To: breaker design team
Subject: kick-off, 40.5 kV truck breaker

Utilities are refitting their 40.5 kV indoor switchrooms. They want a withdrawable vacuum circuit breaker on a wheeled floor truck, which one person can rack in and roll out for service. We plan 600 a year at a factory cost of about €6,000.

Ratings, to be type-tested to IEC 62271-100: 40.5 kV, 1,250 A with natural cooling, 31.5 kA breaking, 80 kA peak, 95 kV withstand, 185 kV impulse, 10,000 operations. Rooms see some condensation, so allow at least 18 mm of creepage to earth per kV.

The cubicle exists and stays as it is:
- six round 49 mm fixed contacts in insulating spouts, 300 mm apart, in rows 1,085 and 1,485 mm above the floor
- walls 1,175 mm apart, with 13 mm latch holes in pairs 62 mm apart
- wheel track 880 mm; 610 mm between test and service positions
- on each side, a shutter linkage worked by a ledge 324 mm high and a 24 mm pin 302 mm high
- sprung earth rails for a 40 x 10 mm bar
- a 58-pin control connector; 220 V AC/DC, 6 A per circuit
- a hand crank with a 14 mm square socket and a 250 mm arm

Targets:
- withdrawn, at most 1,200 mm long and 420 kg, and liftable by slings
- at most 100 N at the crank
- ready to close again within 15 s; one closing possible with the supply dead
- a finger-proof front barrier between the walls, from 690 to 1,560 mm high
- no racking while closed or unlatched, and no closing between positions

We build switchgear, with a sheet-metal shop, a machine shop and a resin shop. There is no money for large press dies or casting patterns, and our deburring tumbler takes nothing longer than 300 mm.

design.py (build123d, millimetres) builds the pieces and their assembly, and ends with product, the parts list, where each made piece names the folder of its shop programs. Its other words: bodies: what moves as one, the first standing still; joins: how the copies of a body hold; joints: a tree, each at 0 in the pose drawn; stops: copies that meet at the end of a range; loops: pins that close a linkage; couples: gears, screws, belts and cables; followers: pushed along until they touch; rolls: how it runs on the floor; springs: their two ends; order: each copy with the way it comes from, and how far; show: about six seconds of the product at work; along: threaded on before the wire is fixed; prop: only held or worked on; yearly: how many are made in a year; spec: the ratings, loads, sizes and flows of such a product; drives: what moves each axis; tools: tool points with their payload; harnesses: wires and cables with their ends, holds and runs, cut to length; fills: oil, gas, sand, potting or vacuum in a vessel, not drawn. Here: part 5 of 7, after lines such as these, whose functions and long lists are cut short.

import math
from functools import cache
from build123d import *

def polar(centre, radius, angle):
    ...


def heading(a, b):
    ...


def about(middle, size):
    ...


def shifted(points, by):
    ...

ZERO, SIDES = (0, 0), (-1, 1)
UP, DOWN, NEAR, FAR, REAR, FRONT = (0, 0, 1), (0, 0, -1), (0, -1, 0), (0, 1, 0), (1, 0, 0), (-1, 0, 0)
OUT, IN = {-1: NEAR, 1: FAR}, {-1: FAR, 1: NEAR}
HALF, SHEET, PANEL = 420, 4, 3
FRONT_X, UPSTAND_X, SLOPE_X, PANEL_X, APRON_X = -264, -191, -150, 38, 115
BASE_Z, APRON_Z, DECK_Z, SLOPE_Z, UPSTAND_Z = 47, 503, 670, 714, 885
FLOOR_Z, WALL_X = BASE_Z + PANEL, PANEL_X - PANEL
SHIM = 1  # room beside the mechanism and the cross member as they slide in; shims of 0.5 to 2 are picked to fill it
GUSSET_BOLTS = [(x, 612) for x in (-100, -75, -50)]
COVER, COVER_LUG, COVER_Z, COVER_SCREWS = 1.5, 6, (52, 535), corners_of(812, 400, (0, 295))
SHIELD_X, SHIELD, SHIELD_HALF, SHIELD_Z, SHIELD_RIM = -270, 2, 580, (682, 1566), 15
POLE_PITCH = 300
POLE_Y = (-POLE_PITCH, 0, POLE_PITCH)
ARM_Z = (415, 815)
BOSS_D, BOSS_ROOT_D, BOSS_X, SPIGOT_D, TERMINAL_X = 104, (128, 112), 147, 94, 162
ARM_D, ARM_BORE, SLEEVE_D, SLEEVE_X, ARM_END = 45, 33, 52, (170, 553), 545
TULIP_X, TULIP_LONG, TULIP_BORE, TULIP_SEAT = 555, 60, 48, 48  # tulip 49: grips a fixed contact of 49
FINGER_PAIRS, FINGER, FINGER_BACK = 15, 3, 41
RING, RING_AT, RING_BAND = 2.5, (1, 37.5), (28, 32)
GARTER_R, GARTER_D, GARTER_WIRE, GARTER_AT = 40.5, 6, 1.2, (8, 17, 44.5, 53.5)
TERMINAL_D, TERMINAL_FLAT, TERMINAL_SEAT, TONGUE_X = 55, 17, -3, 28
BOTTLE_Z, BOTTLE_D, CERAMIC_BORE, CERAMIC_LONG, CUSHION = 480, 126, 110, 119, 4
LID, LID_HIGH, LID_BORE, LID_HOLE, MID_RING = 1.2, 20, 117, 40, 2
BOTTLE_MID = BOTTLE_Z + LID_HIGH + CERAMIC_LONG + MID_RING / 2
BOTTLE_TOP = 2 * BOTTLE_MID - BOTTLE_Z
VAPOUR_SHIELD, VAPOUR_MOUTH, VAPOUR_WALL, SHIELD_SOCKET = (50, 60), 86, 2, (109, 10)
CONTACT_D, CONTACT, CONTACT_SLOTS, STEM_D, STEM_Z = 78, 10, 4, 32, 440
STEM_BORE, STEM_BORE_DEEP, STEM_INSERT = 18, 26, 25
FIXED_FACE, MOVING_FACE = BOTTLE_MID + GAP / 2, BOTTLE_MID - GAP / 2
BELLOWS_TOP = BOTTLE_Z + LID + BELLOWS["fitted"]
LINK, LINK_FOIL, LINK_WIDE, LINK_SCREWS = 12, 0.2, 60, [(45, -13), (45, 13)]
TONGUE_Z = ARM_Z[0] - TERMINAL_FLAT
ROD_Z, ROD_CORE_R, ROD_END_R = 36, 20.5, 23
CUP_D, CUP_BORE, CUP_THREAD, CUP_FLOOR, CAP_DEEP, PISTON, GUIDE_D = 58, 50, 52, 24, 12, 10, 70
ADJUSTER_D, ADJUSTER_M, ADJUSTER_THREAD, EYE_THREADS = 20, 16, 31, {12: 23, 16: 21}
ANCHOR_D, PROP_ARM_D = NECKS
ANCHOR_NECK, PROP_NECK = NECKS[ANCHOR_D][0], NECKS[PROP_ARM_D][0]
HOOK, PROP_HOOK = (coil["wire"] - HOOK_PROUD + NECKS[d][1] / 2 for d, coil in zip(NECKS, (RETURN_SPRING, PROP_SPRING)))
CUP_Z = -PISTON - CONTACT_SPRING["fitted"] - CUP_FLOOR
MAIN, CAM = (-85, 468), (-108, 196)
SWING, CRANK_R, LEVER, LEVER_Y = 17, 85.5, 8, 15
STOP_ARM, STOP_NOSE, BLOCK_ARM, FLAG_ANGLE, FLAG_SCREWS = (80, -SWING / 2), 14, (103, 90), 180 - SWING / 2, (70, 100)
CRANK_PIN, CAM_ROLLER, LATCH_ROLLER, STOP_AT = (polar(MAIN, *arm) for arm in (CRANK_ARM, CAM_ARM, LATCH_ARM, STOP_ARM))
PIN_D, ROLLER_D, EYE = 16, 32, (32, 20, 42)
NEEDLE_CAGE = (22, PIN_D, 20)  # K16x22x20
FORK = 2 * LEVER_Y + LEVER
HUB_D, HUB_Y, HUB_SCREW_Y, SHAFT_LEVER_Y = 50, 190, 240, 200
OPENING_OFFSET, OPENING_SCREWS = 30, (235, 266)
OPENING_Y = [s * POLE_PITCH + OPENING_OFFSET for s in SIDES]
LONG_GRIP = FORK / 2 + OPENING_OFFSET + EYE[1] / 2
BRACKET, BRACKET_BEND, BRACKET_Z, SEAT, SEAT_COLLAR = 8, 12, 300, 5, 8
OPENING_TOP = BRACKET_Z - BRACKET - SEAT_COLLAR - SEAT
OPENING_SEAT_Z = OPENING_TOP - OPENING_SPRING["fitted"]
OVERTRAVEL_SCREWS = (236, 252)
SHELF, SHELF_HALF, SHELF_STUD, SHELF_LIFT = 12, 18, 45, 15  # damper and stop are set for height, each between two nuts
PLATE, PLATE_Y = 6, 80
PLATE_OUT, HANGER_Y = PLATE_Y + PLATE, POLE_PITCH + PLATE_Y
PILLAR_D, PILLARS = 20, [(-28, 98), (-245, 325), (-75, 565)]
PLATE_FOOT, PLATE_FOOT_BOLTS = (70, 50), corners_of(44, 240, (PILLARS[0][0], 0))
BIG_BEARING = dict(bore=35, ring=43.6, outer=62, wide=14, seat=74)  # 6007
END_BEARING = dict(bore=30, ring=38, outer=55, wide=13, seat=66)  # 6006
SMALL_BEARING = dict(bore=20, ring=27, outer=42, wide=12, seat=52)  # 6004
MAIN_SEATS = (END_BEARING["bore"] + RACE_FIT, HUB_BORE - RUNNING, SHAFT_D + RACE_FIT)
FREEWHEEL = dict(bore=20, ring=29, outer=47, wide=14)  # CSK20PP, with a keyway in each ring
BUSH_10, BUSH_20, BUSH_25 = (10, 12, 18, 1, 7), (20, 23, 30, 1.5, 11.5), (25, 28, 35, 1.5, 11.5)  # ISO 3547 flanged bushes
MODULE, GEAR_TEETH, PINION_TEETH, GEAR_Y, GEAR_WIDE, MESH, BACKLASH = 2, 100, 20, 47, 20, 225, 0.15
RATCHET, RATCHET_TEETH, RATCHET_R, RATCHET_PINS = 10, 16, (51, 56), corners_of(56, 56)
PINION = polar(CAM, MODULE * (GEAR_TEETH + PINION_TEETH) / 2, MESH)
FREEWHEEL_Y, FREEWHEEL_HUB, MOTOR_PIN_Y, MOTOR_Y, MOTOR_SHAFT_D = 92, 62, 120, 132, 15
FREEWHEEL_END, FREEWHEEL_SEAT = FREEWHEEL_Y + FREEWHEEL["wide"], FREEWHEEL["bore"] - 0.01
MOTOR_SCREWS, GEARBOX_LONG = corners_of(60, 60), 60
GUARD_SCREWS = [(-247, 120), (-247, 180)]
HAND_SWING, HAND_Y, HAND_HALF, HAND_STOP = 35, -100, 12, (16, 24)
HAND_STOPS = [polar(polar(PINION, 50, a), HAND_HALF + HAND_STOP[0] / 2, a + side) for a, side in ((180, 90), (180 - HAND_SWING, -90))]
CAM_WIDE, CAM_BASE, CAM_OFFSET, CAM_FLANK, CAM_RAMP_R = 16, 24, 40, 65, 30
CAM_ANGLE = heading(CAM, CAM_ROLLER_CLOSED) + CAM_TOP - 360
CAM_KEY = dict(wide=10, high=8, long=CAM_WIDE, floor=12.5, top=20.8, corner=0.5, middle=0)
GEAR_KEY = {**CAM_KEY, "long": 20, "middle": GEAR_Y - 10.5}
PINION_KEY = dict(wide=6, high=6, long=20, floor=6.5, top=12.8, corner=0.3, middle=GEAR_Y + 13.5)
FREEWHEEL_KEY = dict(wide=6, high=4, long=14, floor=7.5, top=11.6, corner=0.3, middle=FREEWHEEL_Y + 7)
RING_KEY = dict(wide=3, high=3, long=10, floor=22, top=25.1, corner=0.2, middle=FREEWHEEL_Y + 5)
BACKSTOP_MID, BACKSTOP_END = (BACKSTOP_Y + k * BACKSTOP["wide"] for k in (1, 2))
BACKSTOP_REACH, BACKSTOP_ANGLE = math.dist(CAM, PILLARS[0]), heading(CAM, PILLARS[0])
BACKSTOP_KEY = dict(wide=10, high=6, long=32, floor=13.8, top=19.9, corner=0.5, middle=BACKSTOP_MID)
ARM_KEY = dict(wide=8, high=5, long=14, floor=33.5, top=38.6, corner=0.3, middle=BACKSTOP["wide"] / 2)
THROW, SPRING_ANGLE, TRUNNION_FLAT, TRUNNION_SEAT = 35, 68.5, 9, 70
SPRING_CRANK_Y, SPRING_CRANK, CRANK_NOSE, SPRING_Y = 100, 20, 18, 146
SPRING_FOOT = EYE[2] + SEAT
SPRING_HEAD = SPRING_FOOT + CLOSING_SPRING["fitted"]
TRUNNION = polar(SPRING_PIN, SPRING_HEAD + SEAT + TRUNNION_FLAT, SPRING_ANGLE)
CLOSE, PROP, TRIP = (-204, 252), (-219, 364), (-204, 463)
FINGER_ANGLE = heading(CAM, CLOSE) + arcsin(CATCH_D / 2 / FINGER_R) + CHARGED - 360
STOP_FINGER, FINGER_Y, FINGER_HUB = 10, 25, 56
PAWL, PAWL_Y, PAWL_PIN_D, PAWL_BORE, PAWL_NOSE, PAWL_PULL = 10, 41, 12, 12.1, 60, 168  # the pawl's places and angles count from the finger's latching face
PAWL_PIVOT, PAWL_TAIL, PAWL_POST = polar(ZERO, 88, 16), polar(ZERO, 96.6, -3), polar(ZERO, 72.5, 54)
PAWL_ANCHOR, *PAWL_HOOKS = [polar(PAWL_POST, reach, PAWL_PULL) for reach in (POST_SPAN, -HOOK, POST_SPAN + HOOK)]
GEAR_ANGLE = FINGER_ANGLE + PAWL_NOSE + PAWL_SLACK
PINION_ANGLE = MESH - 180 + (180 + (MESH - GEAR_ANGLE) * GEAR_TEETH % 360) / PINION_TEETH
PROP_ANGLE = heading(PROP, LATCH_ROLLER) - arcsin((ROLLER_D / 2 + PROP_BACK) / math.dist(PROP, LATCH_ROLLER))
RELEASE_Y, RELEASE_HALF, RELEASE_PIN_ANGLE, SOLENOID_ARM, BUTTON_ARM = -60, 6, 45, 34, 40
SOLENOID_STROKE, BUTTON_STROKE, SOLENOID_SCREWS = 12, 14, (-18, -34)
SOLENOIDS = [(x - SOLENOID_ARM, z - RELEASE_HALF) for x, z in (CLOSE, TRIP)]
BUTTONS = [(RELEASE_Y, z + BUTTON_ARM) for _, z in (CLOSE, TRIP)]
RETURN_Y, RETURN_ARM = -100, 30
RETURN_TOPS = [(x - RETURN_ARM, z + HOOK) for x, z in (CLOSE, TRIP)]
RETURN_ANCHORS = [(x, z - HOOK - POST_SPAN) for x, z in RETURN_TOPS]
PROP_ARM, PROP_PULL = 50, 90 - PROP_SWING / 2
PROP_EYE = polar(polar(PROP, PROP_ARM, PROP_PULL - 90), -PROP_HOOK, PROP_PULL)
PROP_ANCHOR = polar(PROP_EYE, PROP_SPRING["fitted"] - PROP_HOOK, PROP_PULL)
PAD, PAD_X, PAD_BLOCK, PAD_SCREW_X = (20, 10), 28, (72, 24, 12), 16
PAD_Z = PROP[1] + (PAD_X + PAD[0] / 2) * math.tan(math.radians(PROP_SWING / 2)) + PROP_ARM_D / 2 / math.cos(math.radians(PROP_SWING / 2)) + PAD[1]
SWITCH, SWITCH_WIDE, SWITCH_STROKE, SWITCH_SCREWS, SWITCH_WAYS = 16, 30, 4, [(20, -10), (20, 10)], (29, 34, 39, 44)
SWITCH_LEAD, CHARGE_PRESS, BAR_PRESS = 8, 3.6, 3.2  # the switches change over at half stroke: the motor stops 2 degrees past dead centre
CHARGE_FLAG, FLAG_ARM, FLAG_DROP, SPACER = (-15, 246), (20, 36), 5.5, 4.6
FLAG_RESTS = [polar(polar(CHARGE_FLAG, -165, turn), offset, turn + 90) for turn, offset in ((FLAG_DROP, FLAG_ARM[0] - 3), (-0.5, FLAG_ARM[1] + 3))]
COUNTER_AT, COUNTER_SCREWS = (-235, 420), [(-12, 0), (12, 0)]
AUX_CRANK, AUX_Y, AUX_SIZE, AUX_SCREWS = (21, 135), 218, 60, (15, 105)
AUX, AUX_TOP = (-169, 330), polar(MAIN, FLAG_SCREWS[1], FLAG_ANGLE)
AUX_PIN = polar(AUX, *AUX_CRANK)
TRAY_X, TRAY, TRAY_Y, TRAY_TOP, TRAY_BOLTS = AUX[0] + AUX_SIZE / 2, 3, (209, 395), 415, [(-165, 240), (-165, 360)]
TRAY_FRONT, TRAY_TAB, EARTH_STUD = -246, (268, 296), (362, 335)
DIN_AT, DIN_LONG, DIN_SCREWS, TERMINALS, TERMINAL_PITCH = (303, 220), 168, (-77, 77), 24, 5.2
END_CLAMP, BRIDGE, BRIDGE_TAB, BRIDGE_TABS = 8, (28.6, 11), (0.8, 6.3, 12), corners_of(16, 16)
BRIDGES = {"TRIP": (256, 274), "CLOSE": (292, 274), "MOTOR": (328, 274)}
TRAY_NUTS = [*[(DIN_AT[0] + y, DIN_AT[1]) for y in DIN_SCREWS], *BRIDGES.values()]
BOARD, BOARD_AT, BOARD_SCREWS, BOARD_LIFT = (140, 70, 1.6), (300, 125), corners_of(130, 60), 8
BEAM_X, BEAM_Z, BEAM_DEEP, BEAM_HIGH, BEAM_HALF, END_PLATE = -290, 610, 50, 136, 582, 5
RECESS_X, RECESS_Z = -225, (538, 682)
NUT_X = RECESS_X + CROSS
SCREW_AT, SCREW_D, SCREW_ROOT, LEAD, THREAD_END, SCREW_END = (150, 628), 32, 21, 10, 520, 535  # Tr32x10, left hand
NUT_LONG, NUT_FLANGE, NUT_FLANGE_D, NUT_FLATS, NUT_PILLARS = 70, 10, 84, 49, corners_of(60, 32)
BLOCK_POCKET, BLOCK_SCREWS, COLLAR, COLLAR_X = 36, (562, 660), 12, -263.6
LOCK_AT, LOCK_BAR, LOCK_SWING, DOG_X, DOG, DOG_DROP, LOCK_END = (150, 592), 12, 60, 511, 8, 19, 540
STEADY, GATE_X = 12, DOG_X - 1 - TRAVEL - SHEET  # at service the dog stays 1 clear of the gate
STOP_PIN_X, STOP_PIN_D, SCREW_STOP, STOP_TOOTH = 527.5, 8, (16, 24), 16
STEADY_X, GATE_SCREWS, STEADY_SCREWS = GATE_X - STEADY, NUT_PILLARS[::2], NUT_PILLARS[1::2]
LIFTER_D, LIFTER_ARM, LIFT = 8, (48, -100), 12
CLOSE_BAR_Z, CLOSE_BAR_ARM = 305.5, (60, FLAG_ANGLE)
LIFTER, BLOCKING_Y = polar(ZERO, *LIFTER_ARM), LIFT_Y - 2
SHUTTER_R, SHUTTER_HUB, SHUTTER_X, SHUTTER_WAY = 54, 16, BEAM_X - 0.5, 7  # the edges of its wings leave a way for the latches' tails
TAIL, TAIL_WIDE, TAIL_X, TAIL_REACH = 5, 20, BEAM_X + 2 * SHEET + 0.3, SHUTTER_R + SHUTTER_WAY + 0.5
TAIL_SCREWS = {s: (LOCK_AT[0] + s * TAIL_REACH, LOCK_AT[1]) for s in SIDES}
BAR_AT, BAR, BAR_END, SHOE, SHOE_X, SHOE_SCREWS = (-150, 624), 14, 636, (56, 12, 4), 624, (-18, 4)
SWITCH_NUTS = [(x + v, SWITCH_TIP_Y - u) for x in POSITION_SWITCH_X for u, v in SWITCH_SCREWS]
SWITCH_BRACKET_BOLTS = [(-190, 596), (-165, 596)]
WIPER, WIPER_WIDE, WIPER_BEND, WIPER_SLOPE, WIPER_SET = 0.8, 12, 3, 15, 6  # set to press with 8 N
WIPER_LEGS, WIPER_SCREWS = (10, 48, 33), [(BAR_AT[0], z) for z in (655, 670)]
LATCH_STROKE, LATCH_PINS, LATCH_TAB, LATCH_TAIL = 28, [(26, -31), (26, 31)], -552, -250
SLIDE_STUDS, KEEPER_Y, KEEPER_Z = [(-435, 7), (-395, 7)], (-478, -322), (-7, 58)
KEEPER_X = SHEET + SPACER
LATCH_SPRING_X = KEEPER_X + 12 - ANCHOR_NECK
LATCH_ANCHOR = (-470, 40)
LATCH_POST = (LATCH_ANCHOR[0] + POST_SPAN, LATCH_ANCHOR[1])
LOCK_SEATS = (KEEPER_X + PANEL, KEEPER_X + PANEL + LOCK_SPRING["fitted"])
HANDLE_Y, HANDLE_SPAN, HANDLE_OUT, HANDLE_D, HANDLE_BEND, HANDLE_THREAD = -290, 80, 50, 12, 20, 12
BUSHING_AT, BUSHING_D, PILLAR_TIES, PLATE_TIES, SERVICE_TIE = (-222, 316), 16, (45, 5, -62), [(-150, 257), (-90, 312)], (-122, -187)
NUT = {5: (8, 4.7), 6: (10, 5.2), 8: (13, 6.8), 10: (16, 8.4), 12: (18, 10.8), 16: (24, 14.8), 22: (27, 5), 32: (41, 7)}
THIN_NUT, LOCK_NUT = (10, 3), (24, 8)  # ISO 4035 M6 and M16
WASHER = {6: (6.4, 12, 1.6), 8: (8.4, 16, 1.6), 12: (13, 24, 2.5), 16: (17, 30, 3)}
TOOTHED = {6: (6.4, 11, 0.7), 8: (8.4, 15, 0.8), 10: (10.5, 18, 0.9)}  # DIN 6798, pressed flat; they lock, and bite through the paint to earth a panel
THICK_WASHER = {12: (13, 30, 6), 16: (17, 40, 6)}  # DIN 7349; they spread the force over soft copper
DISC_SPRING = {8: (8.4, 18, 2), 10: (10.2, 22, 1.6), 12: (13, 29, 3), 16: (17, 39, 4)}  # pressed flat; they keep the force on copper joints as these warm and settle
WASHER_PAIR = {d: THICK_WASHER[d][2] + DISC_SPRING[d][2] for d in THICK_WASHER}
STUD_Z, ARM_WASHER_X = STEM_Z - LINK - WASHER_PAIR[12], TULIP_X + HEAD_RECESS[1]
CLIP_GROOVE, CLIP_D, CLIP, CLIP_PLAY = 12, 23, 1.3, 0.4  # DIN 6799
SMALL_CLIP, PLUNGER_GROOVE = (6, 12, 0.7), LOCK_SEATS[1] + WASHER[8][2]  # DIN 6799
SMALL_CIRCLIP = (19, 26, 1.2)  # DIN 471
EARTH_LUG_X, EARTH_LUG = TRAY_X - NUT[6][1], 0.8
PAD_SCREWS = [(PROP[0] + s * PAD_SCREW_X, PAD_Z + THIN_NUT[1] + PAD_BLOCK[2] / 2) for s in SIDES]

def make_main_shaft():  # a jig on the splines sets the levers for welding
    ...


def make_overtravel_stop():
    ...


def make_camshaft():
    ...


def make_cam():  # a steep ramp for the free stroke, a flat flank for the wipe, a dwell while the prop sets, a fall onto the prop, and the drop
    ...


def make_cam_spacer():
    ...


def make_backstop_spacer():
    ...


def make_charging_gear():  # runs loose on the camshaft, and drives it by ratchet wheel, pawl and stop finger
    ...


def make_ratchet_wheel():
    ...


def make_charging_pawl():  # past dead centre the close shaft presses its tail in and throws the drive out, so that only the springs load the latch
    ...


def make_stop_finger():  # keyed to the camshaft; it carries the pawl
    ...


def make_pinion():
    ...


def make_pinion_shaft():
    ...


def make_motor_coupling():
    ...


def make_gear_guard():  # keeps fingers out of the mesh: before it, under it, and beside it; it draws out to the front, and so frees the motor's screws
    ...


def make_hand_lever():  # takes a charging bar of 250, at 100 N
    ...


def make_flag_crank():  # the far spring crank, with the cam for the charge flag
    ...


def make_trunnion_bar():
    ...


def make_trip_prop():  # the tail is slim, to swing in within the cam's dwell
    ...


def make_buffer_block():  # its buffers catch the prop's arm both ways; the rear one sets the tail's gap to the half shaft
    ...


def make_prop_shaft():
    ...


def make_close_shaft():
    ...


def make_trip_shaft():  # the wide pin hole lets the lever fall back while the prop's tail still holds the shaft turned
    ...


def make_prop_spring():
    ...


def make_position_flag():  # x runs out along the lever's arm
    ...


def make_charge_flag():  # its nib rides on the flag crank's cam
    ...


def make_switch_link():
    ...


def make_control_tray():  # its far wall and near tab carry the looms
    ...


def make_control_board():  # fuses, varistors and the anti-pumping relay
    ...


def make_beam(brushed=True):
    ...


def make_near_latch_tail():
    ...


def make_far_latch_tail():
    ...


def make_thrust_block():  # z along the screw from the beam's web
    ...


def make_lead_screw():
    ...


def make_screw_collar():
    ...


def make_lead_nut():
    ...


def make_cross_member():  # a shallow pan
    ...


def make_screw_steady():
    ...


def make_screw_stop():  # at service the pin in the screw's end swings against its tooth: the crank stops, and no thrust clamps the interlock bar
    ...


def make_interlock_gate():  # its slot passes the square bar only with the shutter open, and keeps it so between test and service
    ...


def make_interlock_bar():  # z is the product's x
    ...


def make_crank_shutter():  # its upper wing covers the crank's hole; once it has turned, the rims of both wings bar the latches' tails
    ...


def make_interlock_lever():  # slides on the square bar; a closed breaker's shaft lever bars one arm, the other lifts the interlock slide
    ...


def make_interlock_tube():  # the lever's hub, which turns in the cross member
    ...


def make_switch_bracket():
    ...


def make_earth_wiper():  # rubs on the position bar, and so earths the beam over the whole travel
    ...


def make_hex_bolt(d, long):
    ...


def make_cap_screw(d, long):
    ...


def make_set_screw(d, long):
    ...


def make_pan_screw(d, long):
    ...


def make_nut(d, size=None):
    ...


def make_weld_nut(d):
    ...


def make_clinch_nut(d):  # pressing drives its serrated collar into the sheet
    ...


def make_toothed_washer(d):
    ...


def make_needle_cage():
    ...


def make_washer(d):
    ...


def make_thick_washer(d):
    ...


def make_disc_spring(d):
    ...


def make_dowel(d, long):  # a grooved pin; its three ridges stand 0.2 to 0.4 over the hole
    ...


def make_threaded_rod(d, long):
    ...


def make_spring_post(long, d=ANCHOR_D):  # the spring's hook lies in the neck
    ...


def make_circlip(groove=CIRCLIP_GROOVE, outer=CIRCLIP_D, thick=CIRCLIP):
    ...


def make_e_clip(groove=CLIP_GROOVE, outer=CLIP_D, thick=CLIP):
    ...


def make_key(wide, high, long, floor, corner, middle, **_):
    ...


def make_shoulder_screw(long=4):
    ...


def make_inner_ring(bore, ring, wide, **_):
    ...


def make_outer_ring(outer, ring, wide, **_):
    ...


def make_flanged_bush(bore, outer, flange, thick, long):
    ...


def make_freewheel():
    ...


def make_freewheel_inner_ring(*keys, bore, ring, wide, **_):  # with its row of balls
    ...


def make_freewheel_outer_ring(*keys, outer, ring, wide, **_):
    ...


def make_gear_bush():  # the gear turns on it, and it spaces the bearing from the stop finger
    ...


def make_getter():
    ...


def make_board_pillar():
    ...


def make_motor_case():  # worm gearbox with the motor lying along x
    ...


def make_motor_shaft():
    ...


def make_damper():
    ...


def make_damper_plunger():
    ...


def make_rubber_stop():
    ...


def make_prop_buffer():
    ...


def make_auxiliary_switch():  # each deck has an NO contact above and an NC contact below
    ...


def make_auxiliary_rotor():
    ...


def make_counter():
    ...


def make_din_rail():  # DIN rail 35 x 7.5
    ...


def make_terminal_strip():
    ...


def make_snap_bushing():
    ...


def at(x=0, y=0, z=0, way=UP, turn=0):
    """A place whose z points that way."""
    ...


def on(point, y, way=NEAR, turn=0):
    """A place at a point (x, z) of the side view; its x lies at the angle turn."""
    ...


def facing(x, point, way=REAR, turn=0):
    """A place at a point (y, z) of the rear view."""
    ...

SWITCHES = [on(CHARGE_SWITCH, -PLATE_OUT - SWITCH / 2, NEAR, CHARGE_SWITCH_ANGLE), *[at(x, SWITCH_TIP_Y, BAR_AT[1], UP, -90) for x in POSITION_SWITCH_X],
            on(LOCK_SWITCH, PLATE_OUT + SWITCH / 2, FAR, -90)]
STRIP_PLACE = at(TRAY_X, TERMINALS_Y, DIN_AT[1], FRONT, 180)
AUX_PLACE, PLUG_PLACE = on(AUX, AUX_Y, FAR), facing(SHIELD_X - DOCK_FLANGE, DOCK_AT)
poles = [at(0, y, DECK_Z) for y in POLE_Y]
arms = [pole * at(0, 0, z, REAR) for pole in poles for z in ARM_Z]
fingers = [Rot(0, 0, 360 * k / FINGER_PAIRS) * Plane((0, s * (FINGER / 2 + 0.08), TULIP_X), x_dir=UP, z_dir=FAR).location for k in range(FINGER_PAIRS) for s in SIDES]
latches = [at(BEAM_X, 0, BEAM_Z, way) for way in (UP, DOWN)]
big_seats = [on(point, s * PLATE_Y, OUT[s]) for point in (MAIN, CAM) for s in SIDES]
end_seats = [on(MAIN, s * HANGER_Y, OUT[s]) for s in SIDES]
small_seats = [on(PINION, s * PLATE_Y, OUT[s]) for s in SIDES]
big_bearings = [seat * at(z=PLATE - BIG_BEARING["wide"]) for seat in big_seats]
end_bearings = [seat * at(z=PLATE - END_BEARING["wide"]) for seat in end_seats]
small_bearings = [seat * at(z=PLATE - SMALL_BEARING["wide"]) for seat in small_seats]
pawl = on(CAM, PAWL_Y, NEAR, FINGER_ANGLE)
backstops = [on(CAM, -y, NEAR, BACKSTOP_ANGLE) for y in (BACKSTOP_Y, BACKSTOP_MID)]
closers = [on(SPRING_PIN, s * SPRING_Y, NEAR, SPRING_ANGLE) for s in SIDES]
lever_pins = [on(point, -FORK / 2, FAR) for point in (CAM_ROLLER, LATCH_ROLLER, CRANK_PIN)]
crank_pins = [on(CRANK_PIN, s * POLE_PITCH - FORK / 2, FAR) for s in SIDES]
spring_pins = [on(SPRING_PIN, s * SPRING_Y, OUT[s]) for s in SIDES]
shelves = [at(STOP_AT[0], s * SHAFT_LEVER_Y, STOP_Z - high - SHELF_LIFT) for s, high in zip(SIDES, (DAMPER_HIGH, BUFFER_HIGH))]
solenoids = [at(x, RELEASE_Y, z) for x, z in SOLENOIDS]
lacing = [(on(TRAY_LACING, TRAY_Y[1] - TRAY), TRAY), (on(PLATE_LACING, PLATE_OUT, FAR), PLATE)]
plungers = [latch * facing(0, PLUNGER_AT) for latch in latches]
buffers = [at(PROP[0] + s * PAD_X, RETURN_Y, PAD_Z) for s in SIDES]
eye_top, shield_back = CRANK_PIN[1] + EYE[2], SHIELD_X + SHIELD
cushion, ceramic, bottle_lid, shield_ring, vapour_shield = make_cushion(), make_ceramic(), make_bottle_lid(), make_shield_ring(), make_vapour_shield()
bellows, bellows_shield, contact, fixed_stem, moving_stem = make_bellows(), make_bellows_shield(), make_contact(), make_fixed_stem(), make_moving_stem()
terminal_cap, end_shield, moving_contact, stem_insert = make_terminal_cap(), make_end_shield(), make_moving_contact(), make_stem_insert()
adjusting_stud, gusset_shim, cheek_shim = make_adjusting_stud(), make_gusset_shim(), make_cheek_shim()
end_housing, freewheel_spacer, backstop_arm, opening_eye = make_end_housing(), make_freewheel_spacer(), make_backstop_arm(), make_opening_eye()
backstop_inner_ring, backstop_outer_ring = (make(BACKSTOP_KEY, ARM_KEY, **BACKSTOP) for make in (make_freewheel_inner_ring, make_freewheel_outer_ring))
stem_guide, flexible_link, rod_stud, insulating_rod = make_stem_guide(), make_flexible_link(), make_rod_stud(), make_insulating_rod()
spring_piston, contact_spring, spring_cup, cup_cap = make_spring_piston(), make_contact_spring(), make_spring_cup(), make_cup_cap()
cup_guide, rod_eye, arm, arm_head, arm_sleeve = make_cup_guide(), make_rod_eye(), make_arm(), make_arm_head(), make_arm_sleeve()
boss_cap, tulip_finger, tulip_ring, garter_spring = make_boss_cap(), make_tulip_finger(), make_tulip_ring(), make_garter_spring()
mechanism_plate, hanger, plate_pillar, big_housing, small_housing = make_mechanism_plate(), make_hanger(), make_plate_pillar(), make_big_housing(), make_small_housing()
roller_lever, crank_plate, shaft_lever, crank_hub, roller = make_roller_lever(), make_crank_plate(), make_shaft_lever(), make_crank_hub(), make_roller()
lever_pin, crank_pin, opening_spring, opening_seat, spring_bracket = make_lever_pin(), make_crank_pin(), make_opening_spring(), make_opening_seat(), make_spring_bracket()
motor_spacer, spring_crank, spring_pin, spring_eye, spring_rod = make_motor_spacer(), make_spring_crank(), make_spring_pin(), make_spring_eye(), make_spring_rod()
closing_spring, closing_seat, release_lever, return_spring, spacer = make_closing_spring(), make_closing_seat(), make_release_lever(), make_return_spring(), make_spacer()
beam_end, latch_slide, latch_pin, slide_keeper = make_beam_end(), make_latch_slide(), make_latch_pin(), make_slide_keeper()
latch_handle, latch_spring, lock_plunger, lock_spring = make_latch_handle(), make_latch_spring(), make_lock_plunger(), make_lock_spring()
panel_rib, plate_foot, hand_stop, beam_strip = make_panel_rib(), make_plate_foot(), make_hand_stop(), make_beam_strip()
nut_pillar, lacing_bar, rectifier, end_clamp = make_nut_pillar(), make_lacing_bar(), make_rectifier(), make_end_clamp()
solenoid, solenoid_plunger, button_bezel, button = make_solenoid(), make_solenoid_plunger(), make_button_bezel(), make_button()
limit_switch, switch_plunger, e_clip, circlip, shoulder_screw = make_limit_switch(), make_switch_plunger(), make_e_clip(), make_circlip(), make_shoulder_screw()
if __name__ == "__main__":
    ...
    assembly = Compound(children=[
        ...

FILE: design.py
        *[pole * place * bottle_lid for pole in poles for place in (at(z=BOTTLE_Z), at(z=BOTTLE_TOP, way=DOWN))],  # Bottle lid
        *[pole * at(z=BOTTLE_MID) * shield_ring for pole in poles],  # Shield ring
        *[pole * at(z=BOTTLE_MID + s * (MID_RING / 2 + VAPOUR_SHIELD[1]), way=(0, 0, s)) * vapour_shield for pole in poles for s in SIDES],  # Vapour shield
        *[pole * place * end_shield for pole in poles for place in (at(z=BOTTLE_Z + 2 * LID, way=DOWN), at(z=BOTTLE_TOP - 2 * LID))],  # End shield
        *[pole * at(z=BOTTLE_TOP - 2 * LID, way=DOWN) * make_getter() for pole in poles],  # Getter
        *[pole * at(z=BOTTLE_Z + LID) * bellows for pole in poles],  # Bellows
        *[pole * at(z=BELLOWS_TOP) * bellows_shield for pole in poles],  # Bellows shield
        *[pole * at(z=FIXED_FACE) * contact for pole in poles],  # Contact
        *[pole * at(z=MOVING_FACE, way=DOWN) * moving_contact for pole in poles],  # Moving contact
        *[pole * at(z=FIXED_FACE + CONTACT) * fixed_stem for pole in poles],  # Fixed stem
        *[pole * at(z=STEM_Z) * moving_stem for pole in poles],  # Moving stem
        *[pole * place * stem_insert for pole in poles for place in (at(z=STEM_Z + STEM_BORE_DEEP, way=DOWN), at(z=ARM_Z[1] - TERMINAL_FLAT - STEM_BORE_DEEP))],  # Stem insert
        *[pole * at(z=BOTTLE_Z) * stem_guide for pole in poles],  # Stem guide
        *[pole * at(z=STEM_Z) * flexible_link for pole in poles],  # Flexible link
        *[pole * at(*point, TONGUE_Z - LINK, DOWN) * make_disc_spring(8) for pole in poles for point in LINK_SCREWS],  # Link washer
        *[pole * at(*point, TONGUE_Z - LINK - DISC_SPRING[8][2], DOWN) * make_cap_screw(8, 30) for pole in poles for point in LINK_SCREWS],  # Link screw
        *[pole * at(z=ROD_Z) * insulating_rod for pole in poles],  # Insulating rod
        *[pole * place * rod_stud for pole in poles for place in (at(), at(z=STUD_Z, way=DOWN))],  # Rod stud
        *[pole * spring_piston for pole in poles],  # Spring piston
        *[pole * at(z=CUP_Z + CUP_FLOOR) * contact_spring for pole in poles],  # Contact spring
        *[pole * spring_cup for pole in poles],  # Spring cup
        *[pole * cup_cap for pole in poles],  # Cup cap
        *[pole * cup_guide for pole in poles],  # Cup guide
        *[pole * at(z=-SHEET - 0.1, way=DOWN) * circlip for pole in poles],  # Guide clip
        *[at(0, y, (eye_top + DECK_Z + CUP_Z) / 2, turn=90) * adjusting_stud for y in POLE_Y],  # Adjusting stud
        *[at(0, y, DECK_Z + CUP_Z, DOWN) * make_nut(ADJUSTER_M, LOCK_NUT) for y in POLE_Y],  # Cup nut
        *[on((0, CRANK_PIN[1]), y, NEAR, 90) * rod_eye for y in POLE_Y],  # Rod eye
        *[at(0, y, eye_top) * make_nut(ADJUSTER_M, LOCK_NUT) for y in POLE_Y],  # Eye nut

        *[place * at(z=TERMINAL_X) * arm for place in arms],  # Arm
        *[place * at(z=ARM_END) * arm_head for place in arms],  # Arm head
        *[place * at(z=TULIP_X + 30) * make_threaded_rod(16, 450) for place in arms],  # Arm stud
        *[place * at(z=ARM_WASHER_X) * make_thick_washer(16) for place in arms],  # Arm washer
        *[place * at(z=ARM_WASHER_X + THICK_WASHER[16][2]) * make_disc_spring(16) for place in arms],  # Arm disc
        *[place * at(z=ARM_WASHER_X + WASHER_PAIR[16]) * make_nut(16) for place in arms],  # Arm nut
        *[place * at(z=SLEEVE_X[0]) * arm_sleeve for place in arms],  # Arm sleeve
        *[place * at(z=BOSS_X) * boss_cap for place in arms],  # Boss cap
        *[place * finger * tulip_finger for finger in fingers for place in arms],  # Tulip finger
        *[place * at(z=TULIP_X + x) * tulip_ring for x in RING_AT for place in arms],  # Tulip ring
        *[place * at(z=TULIP_X + x, turn=180 / FINGER_PAIRS) * garter_spring for x in GARTER_AT for place in arms],  # Garter spring

        *[on(ZERO, s * (PLATE_Y + PLATE / 2)) * mechanism_plate for s in SIDES],  # Mechanism plate
        *[on(point, s * PLATE_Y, IN[s]) * make_hex_bolt(10, 20) for s in SIDES for point in GUSSET_BOLTS],  # Plate bolt
        *[on(point, s * (PLATE_OUT + SHIM + SHEET), OUT[s]) * make_weld_nut(10) for s in SIDES for point in GUSSET_BOLTS],  # Plate nut
        *[on(ZERO, s * (HANGER_Y + PLATE / 2)) * hanger for s in SIDES],  # Hanger
        *[on(point, s * HANGER_Y, IN[s]) * make_hex_bolt(10, 20) for s in SIDES for point in GUSSET_BOLTS],  # Hanger bolt
        *[on(point, s * (HANGER_Y + PLATE + SHIM + SHEET), OUT[s]) * make_weld_nut(10) for s in SIDES for point in GUSSET_BOLTS],  # Hanger nut
        *[on(ZERO, s * (y + PLATE + SHIM / 2)) * gusset_shim for y in (PLATE_Y, HANGER_Y) for s in SIDES],  # Gusset shim
        *[on(point, -PLATE_Y, FAR) * plate_pillar for point in PILLARS],  # Plate pillar
        *[on(point, s * PLATE_OUT, OUT[s]) * make_hex_bolt(10, 20) for s in SIDES for point in PILLARS[1:]],  # Pillar bolt
        *[at(PILLARS[0][0], s * PLATE_OUT, turn=90 - 90 * s) * plate_foot for s in SIDES],  # Plate foot
        *[on(PILLARS[0], s * (PLATE_OUT + BRACKET), OUT[s]) * make_hex_bolt(10, 30) for s in SIDES],  # Foot bolt
        *[at(*point, BASE_Z, DOWN) * make_washer(8) for point in PLATE_FOOT_BOLTS],  # Floor washer
        *[at(*point, BASE_Z - WASHER[8][2], DOWN) * make_hex_bolt(8, 14) for point in PLATE_FOOT_BOLTS],  # Floor bolt
        *[seat * big_housing for seat in big_seats],  # Big housing
        *[place * make_outer_ring(**BIG_BEARING) for place in big_bearings],  # Big outer ring
        *[place * make_inner_ring(**BIG_BEARING) for place in big_bearings],  # Big inner ring
        *[seat * end_housing for seat in end_seats],  # End housing
        *[place * make_outer_ring(**END_BEARING) for place in end_bearings],  # End outer ring
        *[place * make_inner_ring(**END_BEARING) for place in end_bearings],  # End inner ring
        *[seat * small_housing for seat in small_seats],  # Small housing
        *[place * make_outer_ring(**SMALL_BEARING) for place in small_bearings],  # Small outer ring
        *[place * make_inner_ring(**SMALL_BEARING) for place in small_bearings],  # Small inner ring
        *[on(point, s * PLATE_Y, OUT[s]) * make_flanged_bush(*BUSH_10) for s in SIDES for point in (CLOSE, TRIP)],  # Latch bush
        *[on(PROP, s * PLATE_Y, OUT[s]) * make_flanged_bush(*BUSH_20) for s in SIDES],  # Prop bush
        *[on(TRUNNION, s * PLATE_Y, OUT[s]) * make_flanged_bush(*BUSH_25) for s in SIDES],  # Trunnion bush

        on(MAIN, 0, FAR) * make_main_shaft(),  # Main shaft-1
        *[on(MAIN, s * LEVER_Y) * roller_lever for s in SIDES],  # Roller lever
        on(polar(MAIN, *CLOSE_BAR_ARM), LEVER / 2 - LEVER_Y) * make_dowel(LIFTER_D, 65),  # Bar lifter-1
        *[on(MAIN, s * HUB_Y, OUT[s]) * crank_hub for s in SIDES],  # Crank hub
        *[on(MAIN, s * POLE_PITCH + k * LEVER_Y) * crank_plate for s in SIDES for k in SIDES],  # Crank plate
        *[on(MAIN, s * SHAFT_LEVER_Y) * shaft_lever for s in SIDES],  # Shaft lever
        *[at(MAIN[0] - MAIN_SEATS[1] / 2 - 8, s * HUB_SCREW_Y, MAIN[1], FRONT) * make_set_screw(8, 8) for s in SIDES],  # Hub screw
        *[on(point, 0) * roller for point in (CAM_ROLLER, LATCH_ROLLER)],  # Roller
        *[on(point, NEEDLE_CAGE[2] / 2) * make_needle_cage() for point in (CAM_ROLLER, LATCH_ROLLER)],  # Needle cage
        *[place * lever_pin for place in lever_pins],  # Lever pin
        *[place * at(z=FORK + CLIP_PLAY) * e_clip for place in lever_pins],  # Lever clip
        *[place * crank_pin for place in crank_pins],  # Crank pin
        *[place * at(z=LONG_GRIP + CLIP_PLAY) * e_clip for place in crank_pins],  # Crank clip
        *[on((0, CRANK_PIN[1]), y, NEAR, -90) * opening_eye for y in OPENING_Y],  # Opening eye
        *[at(0, y, CRANK_PIN[1] - EYE[2], DOWN) * make_nut(12) for y in OPENING_Y],  # Opening nut
        *[at(0, y, CRANK_PIN[1] - EYE[2] + 20) * make_threaded_rod(12, 330) for y in OPENING_Y],  # Opening rod
        *[at(0, y, OPENING_SEAT_Z) * opening_spring for y in OPENING_Y],  # Opening spring
        *[at(0, y, z, way) * opening_seat for z, way in ((OPENING_SEAT_Z, UP), (OPENING_TOP, DOWN)) for y in OPENING_Y],  # Opening seat
        *[at(0, y, OPENING_SEAT_Z - SEAT - SEAT_COLLAR - k * NUT[12][1], DOWN) * make_nut(12) for k in (0, 1) for y in OPENING_Y],  # Seat nut
        *[at(y=y) * spring_bracket for y in OPENING_Y],  # Spring bracket
        *[at(PANEL_X, y, z, REAR) * make_washer(8) for y in OPENING_Y for z in OPENING_SCREWS],  # Bracket washer
        *[at(PANEL_X + WASHER[8][2], y, z, REAR) * make_hex_bolt(8, 14) for y in OPENING_Y for z in OPENING_SCREWS],  # Bracket bolt
        facing(WALL_X, ZERO) * make_overtravel_stop(),  # Overtravel stop-1
        *[at(PANEL_X, OPENING_OFFSET, z, REAR) * make_washer(6) for z in OVERTRAVEL_SCREWS],  # Overtravel washer
        *[at(PANEL_X + WASHER[6][2], OPENING_OFFSET, z, REAR) * make_hex_bolt(6, 16) for z in OVERTRAVEL_SCREWS],  # Overtravel screw
        shelves[0] * at(z=SHELF_LIFT) * make_damper(),  # Damper-1
        shelves[0] * at(z=SHELF_LIFT) * make_damper_plunger(),  # Damper plunger-1
        shelves[1] * at(z=SHELF_LIFT) * make_rubber_stop(),  # Rubber stop-1
        *[place * face * make_nut(12) for face in (at(z=-SHELF, way=DOWN), at()) for place in shelves],  # Shelf nut

        on(CAM, 0, FAR, CAM_ANGLE) * make_camshaft(),  # Camshaft-1
        on(CAM, 0, FAR, CAM_ANGLE) * make_key(**CAM_KEY),  # Cam key-1
        on(CAM, 0, FAR, CAM_ANGLE) * make_key(**GEAR_KEY),  # Gear key-1
        on(CAM, 0, NEAR, CAM_ANGLE) * make_cam(),  # Cam-1
        on(CAM, -CAM_WIDE / 2) * make_cam_spacer(),  # Cam spacer-1
        on(CAM, 0, NEAR, CAM_ANGLE) * make_key(**BACKSTOP_KEY),  # Backstop key-1
        *[place * at(turn=CAM_ANGLE - BACKSTOP_ANGLE) * backstop_inner_ring for place in backstops],  # Backstop inner ring
        *[place * backstop_outer_ring for place in backstops],  # Backstop outer ring
        *[place * at(z=ARM_KEY["middle"]) * backstop_arm for place in backstops],  # Backstop arm
        *[place * make_key(**ARM_KEY) for place in backstops],  # Arm key
        on(CAM, -BACKSTOP_END) * make_backstop_spacer(),  # Backstop spacer-1
        on(CAM, GEAR_Y, FAR) * make_gear_bush(),  # Gear bush-1
        on(CAM, GEAR_Y, FAR, GEAR_ANGLE) * make_charging_gear(),  # Charging gear-1
        on(CAM, GEAR_Y, NEAR, GEAR_ANGLE) * make_ratchet_wheel(),  # Ratchet wheel-1
        *[on(CAM, GEAR_Y - RATCHET, FAR, GEAR_ANGLE) * at(*point) * make_dowel(8, RATCHET + GEAR_WIDE) for point in RATCHET_PINS],  # Ratchet pin
        on(CAM, FINGER_Y, NEAR, FINGER_ANGLE) * make_stop_finger(),  # Stop finger-1
        pawl * make_charging_pawl(),  # Charging pawl-1
        pawl * at(*PAWL_PIVOT, -PAWL / 2) * make_dowel(PAWL_PIN_D, 20),  # Pawl pin-1
        pawl * at(*PAWL_POST, turn=PAWL_PULL - 90) * at(ANCHOR_NECK - 22, way=REAR) * make_spring_post(22),  # Pawl post-1
        pawl * at(*PAWL_ANCHOR, 16 - ANCHOR_NECK, DOWN) * make_spring_post(16),  # Pawl anchor-1
        on(CAM, -SPRING_CRANK_Y, NEAR, SPRING_ANGLE + 180) * spring_crank,  # Spring crank-1
        on(CAM, SPRING_CRANK_Y, NEAR, SPRING_ANGLE + 180) * make_flag_crank(),  # Flag crank-1
        *[on(CAM, s * SPRING_CRANK_Y, NEAR, SPRING_ANGLE + 90) * at(-27.5, way=REAR) * make_dowel(10, 55) for s in SIDES],  # Crank dowel
        *[place * spring_pin for place in spring_pins],  # Spring pin
        *[place * at(z=EYE[1] / 2 + CLIP_PLAY) * e_clip for place in spring_pins],  # Eye clip
        *[place * spring_eye for place in closers],  # Spring eye
        *[place * at(EYE[2], way=REAR) * spring_rod for place in closers],  # Spring rod
        *[place * at(SPRING_FOOT, way=REAR) * closing_spring for place in closers],  # Closing spring
        *[place * end * closing_seat for end in (at(SPRING_FOOT, way=REAR), at(SPRING_HEAD, way=FRONT)) for place in closers],  # Closing seat
        on(TRUNNION, 0, FAR, SPRING_ANGLE) * make_trunnion_bar(),  # Trunnion bar-1

        on(PINION, 0, FAR, PINION_ANGLE) * make_pinion_shaft(),  # Pinion shaft-1
        on(PINION, GEAR_Y, FAR, PINION_ANGLE) * make_pinion(),  # Pinion-1
        on(PINION, 0, FAR, PINION_ANGLE) * make_key(**PINION_KEY),  # Pinion key-1
        *[on(PINION, 0, OUT[s], PINION_ANGLE) * make_key(**FREEWHEEL_KEY) for s in SIDES],  # Freewheel key
        *[on(PINION, 0, way, turn) * make_key(**RING_KEY) for way, turn in ((NEAR, 0), (FAR, PINION_ANGLE))],  # Ring key
        *[on(PINION, s * PLATE_OUT, OUT[s]) * freewheel_spacer for s in SIDES],  # Freewheel spacer
        on(PINION, -FREEWHEEL_END, NEAR, PINION_ANGLE + 180) * make_circlip(*SMALL_CIRCLIP),  # Freewheel clip-1
        on(PINION, MOTOR_PIN_Y, FAR, PINION_ANGLE) * at(-15, way=REAR) * make_dowel(6, 30),  # Drive pin-1
        on(PINION, FREEWHEEL_Y, FAR, PINION_ANGLE) * make_freewheel(),  # Motor freewheel-1
        on(PINION, FREEWHEEL_Y, FAR, PINION_ANGLE) * make_motor_coupling(),  # Motor coupling-1
        on(PINION, MOTOR_Y, FAR) * make_motor_case(),  # Motor case-1
        on(PINION, MOTOR_Y, FAR, PINION_ANGLE) * make_motor_shaft(),  # Motor shaft-1
        *[on(point, PLATE_OUT, FAR) * motor_spacer for point in shifted(MOTOR_SCREWS, PINION)],  # Motor spacer
        *[on(point, PLATE_Y) * make_cap_screw(6, 60) for point in shifted(MOTOR_SCREWS, PINION)],  # Motor screw
        Location() * make_gear_guard(),  # Gear guard-1
        *[on(point, PLATE_Y - COVER) * make_pan_screw(4, 6) for point in GUARD_SCREWS],  # Guard screw
        on(PINION, HAND_Y, NEAR, 180) * make_hand_lever(),  # Hand lever-1
        on(PINION, -FREEWHEEL_Y) * make_freewheel_outer_ring(**FREEWHEEL),  # Freewheel outer ring-1
        on(PINION, -FREEWHEEL_Y, NEAR, PINION_ANGLE) * make_freewheel_inner_ring(**FREEWHEEL),  # Freewheel inner ring-1
        *[on(point, -PLATE_OUT) * hand_stop for point in HAND_STOPS],  # Hand stop
        *[on(point, -PLATE_Y, FAR) * make_hex_bolt(8, 16) for point in HAND_STOPS],  # Stop bolt

        on(PROP, 0, NEAR, PROP_ANGLE) * make_trip_prop(),  # Trip prop-1
        on(PROP, 0, FAR, PROP_PULL - 90) * make_prop_shaft(),  # Prop shaft-1
        on(CLOSE, 0, FAR) * make_close_shaft(),  # Close shaft-1
        on(TRIP, 0, FAR) * make_trip_shaft(),  # Trip shaft-1
        *[on(point, RELEASE_Y) * release_lever for point in (CLOSE, TRIP)],  # Release lever
        *[on(point, RELEASE_Y, NEAR, RELEASE_PIN_ANGLE) * at(-12, way=REAR) * make_dowel(4, 24) for point in (CLOSE, TRIP)],  # Release pin
        *[at(x + 12, RETURN_Y, z, FRONT) * make_spring_post(45) for x, z in (CLOSE, TRIP)],  # Return arm
        *[on(point, -PLATE_Y - 1) * make_spring_post(22) for point in RETURN_ANCHORS],  # Return anchor
        on(PROP, RETURN_Y, NEAR, PROP_PULL - 90) * at(PROP_ARM + PROP_NECK - 90, way=REAR) * make_spring_post(90, PROP_ARM_D),  # Prop arm-1
        on(PROP_ANCHOR, RETURN_Y - PROP_NECK + 30) * make_spring_post(30, PROP_ARM_D),  # Prop anchor-1
        on(PROP_EYE, RETURN_Y, NEAR, PROP_PULL) * at(way=REAR, turn=90) * make_prop_spring(),  # Prop spring-1
        at(PROP[0], -PLATE_OUT, PAD_Z + THIN_NUT[1]) * make_buffer_block(),  # Buffer block-1
        *[on(point, -PLATE_OUT - PAD_BLOCK[1]) * make_cap_screw(6, 30) for point in PAD_SCREWS],  # Buffer screw
        *[place * at(way=DOWN) * make_prop_buffer() for place in buffers],  # Prop buffer
        *[place * make_nut(6, THIN_NUT) for place in buffers],  # Buffer nut
        *[at(x, RETURN_Y, z, DOWN, 90) * return_spring for x, z in RETURN_TOPS],  # Return spring
        pawl * at(*PAWL_HOOKS[0], turn=PAWL_PULL) * at(way=REAR, turn=90) * return_spring,  # Return spring-3
        *[place * solenoid for place in solenoids],  # Solenoid
        *[place * solenoid_plunger for place in solenoids],  # Solenoid plunger
        *[on((x, z + v), -PLATE_OUT) * make_cap_screw(4, 12) for x, z in SOLENOIDS for v in SOLENOID_SCREWS],  # Solenoid screw
        *[facing(FRONT_X, point, FRONT) * button_bezel for point in BUTTONS],  # Button bezel
        *[facing(FRONT_X + COVER, point) * make_nut(22) for point in BUTTONS],  # Button nut
        facing(FRONT_X, BUTTONS[0], FRONT) * button,  # On button-1
        facing(FRONT_X, BUTTONS[1], FRONT) * button,  # Off button-1

        on(MAIN, -SHAFT_LEVER_Y - LEVER / 2, NEAR, FLAG_ANGLE) * make_position_flag(),  # Position flag-1
        *[on(polar(MAIN, r, FLAG_ANGLE), -SHAFT_LEVER_Y - LEVER / 2 - SHIELD) * make_cap_screw(6, 10) for r in FLAG_SCREWS],  # Flag screw
        on(CHARGE_FLAG, PLATE_OUT + SPACER + 0.5) * make_charge_flag(),  # Charge flag-1
        on(CHARGE_FLAG, PLATE_OUT, FAR) * spacer,  # Spacer-1
        on(CHARGE_FLAG, PLATE_OUT + SPACER, FAR) * shoulder_screw,  # Shoulder screw-1
        *[on(point, PLATE_Y, FAR) * make_dowel(6, 20) for point in FLAG_RESTS],  # Flag rest
        on(COUNTER_AT, PLATE_OUT, FAR) * make_counter(),  # Counter-1
        *[on(point, PLATE_Y) * make_cap_screw(4, 12) for point in shifted(COUNTER_SCREWS, COUNTER_AT)],  # Counter screw
        *[place * limit_switch for place in SWITCHES],  # Limit switch
        *[place * at(pressed) * switch_plunger for place, pressed in zip(SWITCHES, (0, 0, BAR_PRESS, BAR_PRESS))],  # Switch plunger
        *[place * at(*point, SWITCH / 2) * make_cap_screw(4, 22) for place in SWITCHES for point in SWITCH_SCREWS],  # Switch screw
        Location() * make_control_tray(),  # Control tray-1
        *[at(*point, FLOOR_Z + TRAY) * make_hex_bolt(8, 16) for point in TRAY_BOLTS],  # Tray bolt
        *[at(*point, BASE_Z, DOWN) * make_toothed_washer(8) for point in TRAY_BOLTS],  # Tray washer
        *[at(*point, BASE_Z - TOOTHED[8][2], DOWN) * make_nut(8) for point in TRAY_BOLTS],  # Tray nut
        *[facing(TRAY_X + TRAY, point) * make_clinch_nut(5) for point in TRAY_NUTS],  # Tray clinch nut
        facing(TRAY_X + TRAY, EARTH_STUD) * make_hex_bolt(6, 20),  # Earth stud-1
        *[facing(x, EARTH_STUD, FRONT) * make_nut(6) for x in (TRAY_X, EARTH_LUG_X - EARTH_LUG - WASHER[6][2])],  # Earth nut
        facing(EARTH_LUG_X - EARTH_LUG, EARTH_STUD, FRONT) * make_washer(6),  # Earth washer-1
        *[on(BUSHING_AT, s * PLATE_Y, OUT[s]) * make_snap_bushing() for s in SIDES],  # Snap bushing
        *[place * lacing_bar for place, _ in lacing],  # Lacing bar
        *[place * at(z=-wall, way=DOWN) * make_pan_screw(6, 16) for place, wall in lacing],  # Lacing screw
        AUX_PLACE * make_auxiliary_switch(),  # Auxiliary switch-1
        on(AUX, AUX_Y, FAR, AUX_CRANK[1]) * make_auxiliary_rotor(),  # Auxiliary rotor-1
        *[at(TRAY_X + TRAY, AUX_Y + y, AUX[1], REAR) * make_pan_screw(5, 10) for y in AUX_SCREWS],  # Auxiliary screw
        on(AUX_PIN, SHAFT_LEVER_Y + LEVER / 2 + 2, NEAR, heading(AUX_PIN, AUX_TOP)) * make_switch_link(),  # Switch link-1

        on(AUX_PIN, SHAFT_LEVER_Y + LEVER / 2) * make_e_clip(*SMALL_CLIP),  # Link clip-1
        on(AUX_TOP, SHAFT_LEVER_Y + LEVER / 2, FAR) * shoulder_screw,  # Shoulder screw-2
        facing(TRAY_X, DIN_AT, FRONT) * make_din_rail(),  # DIN rail-1
        *[at(TRAY_X - 1, DIN_AT[0] + y, DIN_AT[1], FRONT) * make_pan_screw(5, 6) for y in DIN_SCREWS],  # DIN screw
        STRIP_PLACE * make_terminal_strip(),  # Terminal strip-1
        *[STRIP_PLACE * at(x) * end_clamp for x in (-END_CLAMP, TERMINALS * TERMINAL_PITCH)],  # End clamp
        *[facing(TRAY_X, point, FRONT) * rectifier for point in BRIDGES.values()],  # Rectifier
        *[facing(TRAY_X - BRIDGE[1], point, FRONT) * make_pan_screw(5, 16) for point in BRIDGES.values()],  # Rectifier screw
        facing(TRAY_X - BOARD_LIFT, BOARD_AT, FRONT) * make_control_board(),  # Control board-1
        *[facing(TRAY_X, point, FRONT) * make_board_pillar() for point in shifted(BOARD_SCREWS, BOARD_AT)],  # Board pillar
        *[facing(TRAY_X - BOARD_LIFT - BOARD[2], point, FRONT) * make_pan_screw(3, 6) for point in shifted(BOARD_SCREWS, BOARD_AT)],  # Board screw

        at(RECESS_X) * make_cross_member(),  # Cross member-1
        facing(NUT_X, SCREW_AT) * make_lead_nut(),  # Lead nut-1
        *[facing(NUT_X + NUT_FLANGE, point) * nut_pillar for point in shifted(NUT_PILLARS, SCREW_AT)],  # Nut pillar
        *[facing(RECESS_X, point, FRONT, 30) * make_nut(8) for point in shifted(NUT_PILLARS, SCREW_AT)],  # Pillar nut
        facing(STEADY_X, SCREW_AT) * make_screw_steady(),  # Screw steady-1
        facing(GATE_X, SCREW_AT) * make_screw_stop(),  # Screw stop-1
        *[facing(GATE_X + SCREW_STOP[0], point) * make_cap_screw(8, 40) for point in shifted(STEADY_SCREWS, SCREW_AT)],  # Steady screw
        facing(GATE_X, SCREW_AT) * make_interlock_gate(),  # Interlock gate-1
        *[facing(GATE_X + SHEET, point) * make_cap_screw(8, 30) for point in shifted(GATE_SCREWS, SCREW_AT)],  # Gate screw
        facing(STEADY_X - LEVER - 0.2, LOCK_AT) * make_interlock_lever(),  # Interlock lever-1
        facing(STEADY_X - 0.7, LOCK_AT) * at(*LIFTER, 0, DOWN) * make_dowel(LIFTER_D, 35),  # Lifter pin-1
        facing(NUT_X + 0.2, LOCK_AT) * make_interlock_tube(),  # Interlock tube-1
        Location() * make_switch_bracket(),  # Switch bracket-1
        *[facing(NUT_X + PANEL, point) * make_cap_screw(6, 12) for point in SWITCH_BRACKET_BOLTS],  # Switch bracket screw
        *[facing(RECESS_X, point, FRONT) * make_clinch_nut(6) for point in SWITCH_BRACKET_BOLTS],  # Bracket clinch nut
        *[at(*point, BAR_AT[1] - SWITCH / 2 - PANEL, DOWN) * make_clinch_nut(4) for point in SWITCH_NUTS],  # Switch clinch nut
        Location() * make_earth_wiper(),  # Earth wiper-1
        *[facing(NUT_X + WIPER + lug, point) * make_pan_screw(4, 6) for lug, point in zip((0, EARTH_LUG), WIPER_SCREWS)],  # Wiper screw

        latches[0] * make_beam(),  # Beam-1
        *[latch * on(ZERO, END_PLATE - BEAM_HALF) * beam_end for latch in latches],  # Beam end
        *[at(BEAM_X, 0, BEAM_Z + s * (BEAM_HIGH / 2 - 1.5 * SHEET)) * beam_strip for s in SIDES],  # Beam strip
        *[latch * latch_slide for latch in latches],  # Latch slide
        *[latch * on(point, LATCH_TAB) * latch_pin for latch in latches for point in LATCH_PINS],  # Latch pin
        *[latch * on(point, LATCH_TAB + SHEET, FAR) * make_nut(8) for latch in latches for point in LATCH_PINS],  # Latch nut
        *[latch * at(SHEET + 0.3, HANDLE_Y) * latch_handle for latch in latches],  # Latch handle
        facing(TAIL_X, ZERO) * make_near_latch_tail(),  # Near latch tail-1
        facing(TAIL_X, ZERO) * make_far_latch_tail(),  # Far latch tail-1
        *[facing(TAIL_X, point, FRONT) * make_shoulder_screw(10) for point in TAIL_SCREWS.values()],  # Tail screw
        *[latch * at(TAIL_X + TAIL - BEAM_X, HANDLE_Y, z, REAR) * make_cap_screw(6, 20) for latch in latches for z in about(0, HANDLE_SPAN)],  # Handle screw
        *[latch * facing(SHEET, point) * spacer for latch in latches for point in SLIDE_STUDS],  # Spacer
        *[latch * facing(KEEPER_X, ZERO) * slide_keeper for latch in latches],  # Slide keeper
        *[latch * facing(0, point, FRONT) * make_hex_bolt(6, 25) for latch in latches for point in SLIDE_STUDS],  # Keeper bolt
        *[latch * facing(KEEPER_X + PANEL, point) * make_nut(6) for latch in latches for point in SLIDE_STUDS],  # Keeper nut
        *[latch * facing(KEEPER_X, LATCH_ANCHOR) * make_spring_post(12) for latch in latches],  # Keeper anchor
        *[latch * facing(KEEPER_X - 4, LATCH_POST) * make_spring_post(16) for latch in latches],  # Slide anchor
        *[latch * on((LATCH_SPRING_X, LATCH_ANCHOR[1]), LATCH_ANCHOR[0] - HOOK, FAR, 90) * latch_spring for latch in latches],  # Latch spring
        *[place * lock_plunger for place in plungers],  # Lock plunger
        *[place * at(z=LOCK_SEATS[0]) * lock_spring for place in plungers],  # Lock spring
        *[place * at(z=LOCK_SEATS[1]) * make_washer(8) for place in plungers],  # Plunger washer
        *[place * at(z=PLUNGER_GROOVE) * make_e_clip(*SMALL_CLIP) for place in plungers],  # Plunger clip
        facing(BEAM_X + SHEET, SCREW_AT) * make_thrust_block(),  # Thrust block-1
        *[facing(BEAM_X, (SCREW_AT[0], z), FRONT) * make_cap_screw(8, 20) for z in BLOCK_SCREWS],  # Thrust screw
        *[facing(x, SCREW_AT, way) * make_flanged_bush(*BUSH_20) for x, way in ((BEAM_X + SHEET + BLOCK_POCKET, REAR), (RECESS_X, FRONT))],  # Thrust bush
        facing(NUT_X, SCREW_AT) * make_lead_screw(),  # Lead screw-1
        at(STOP_PIN_X, SCREW_AT[0], SCREW_AT[1] - 10) * make_dowel(STOP_PIN_D, 32),  # Stop pin-1
        facing(COLLAR_X, SCREW_AT) * make_screw_collar(),  # Screw collar-1
        on((COLLAR_X + COLLAR / 2, SCREW_AT[1]), SCREW_AT[0] + 14) * make_dowel(5, 28),  # Collar pin-1
        facing(0, LOCK_AT) * make_interlock_bar(),  # Interlock bar-1
        facing(SHUTTER_X, LOCK_AT) * make_crank_shutter(),  # Crank shutter-1
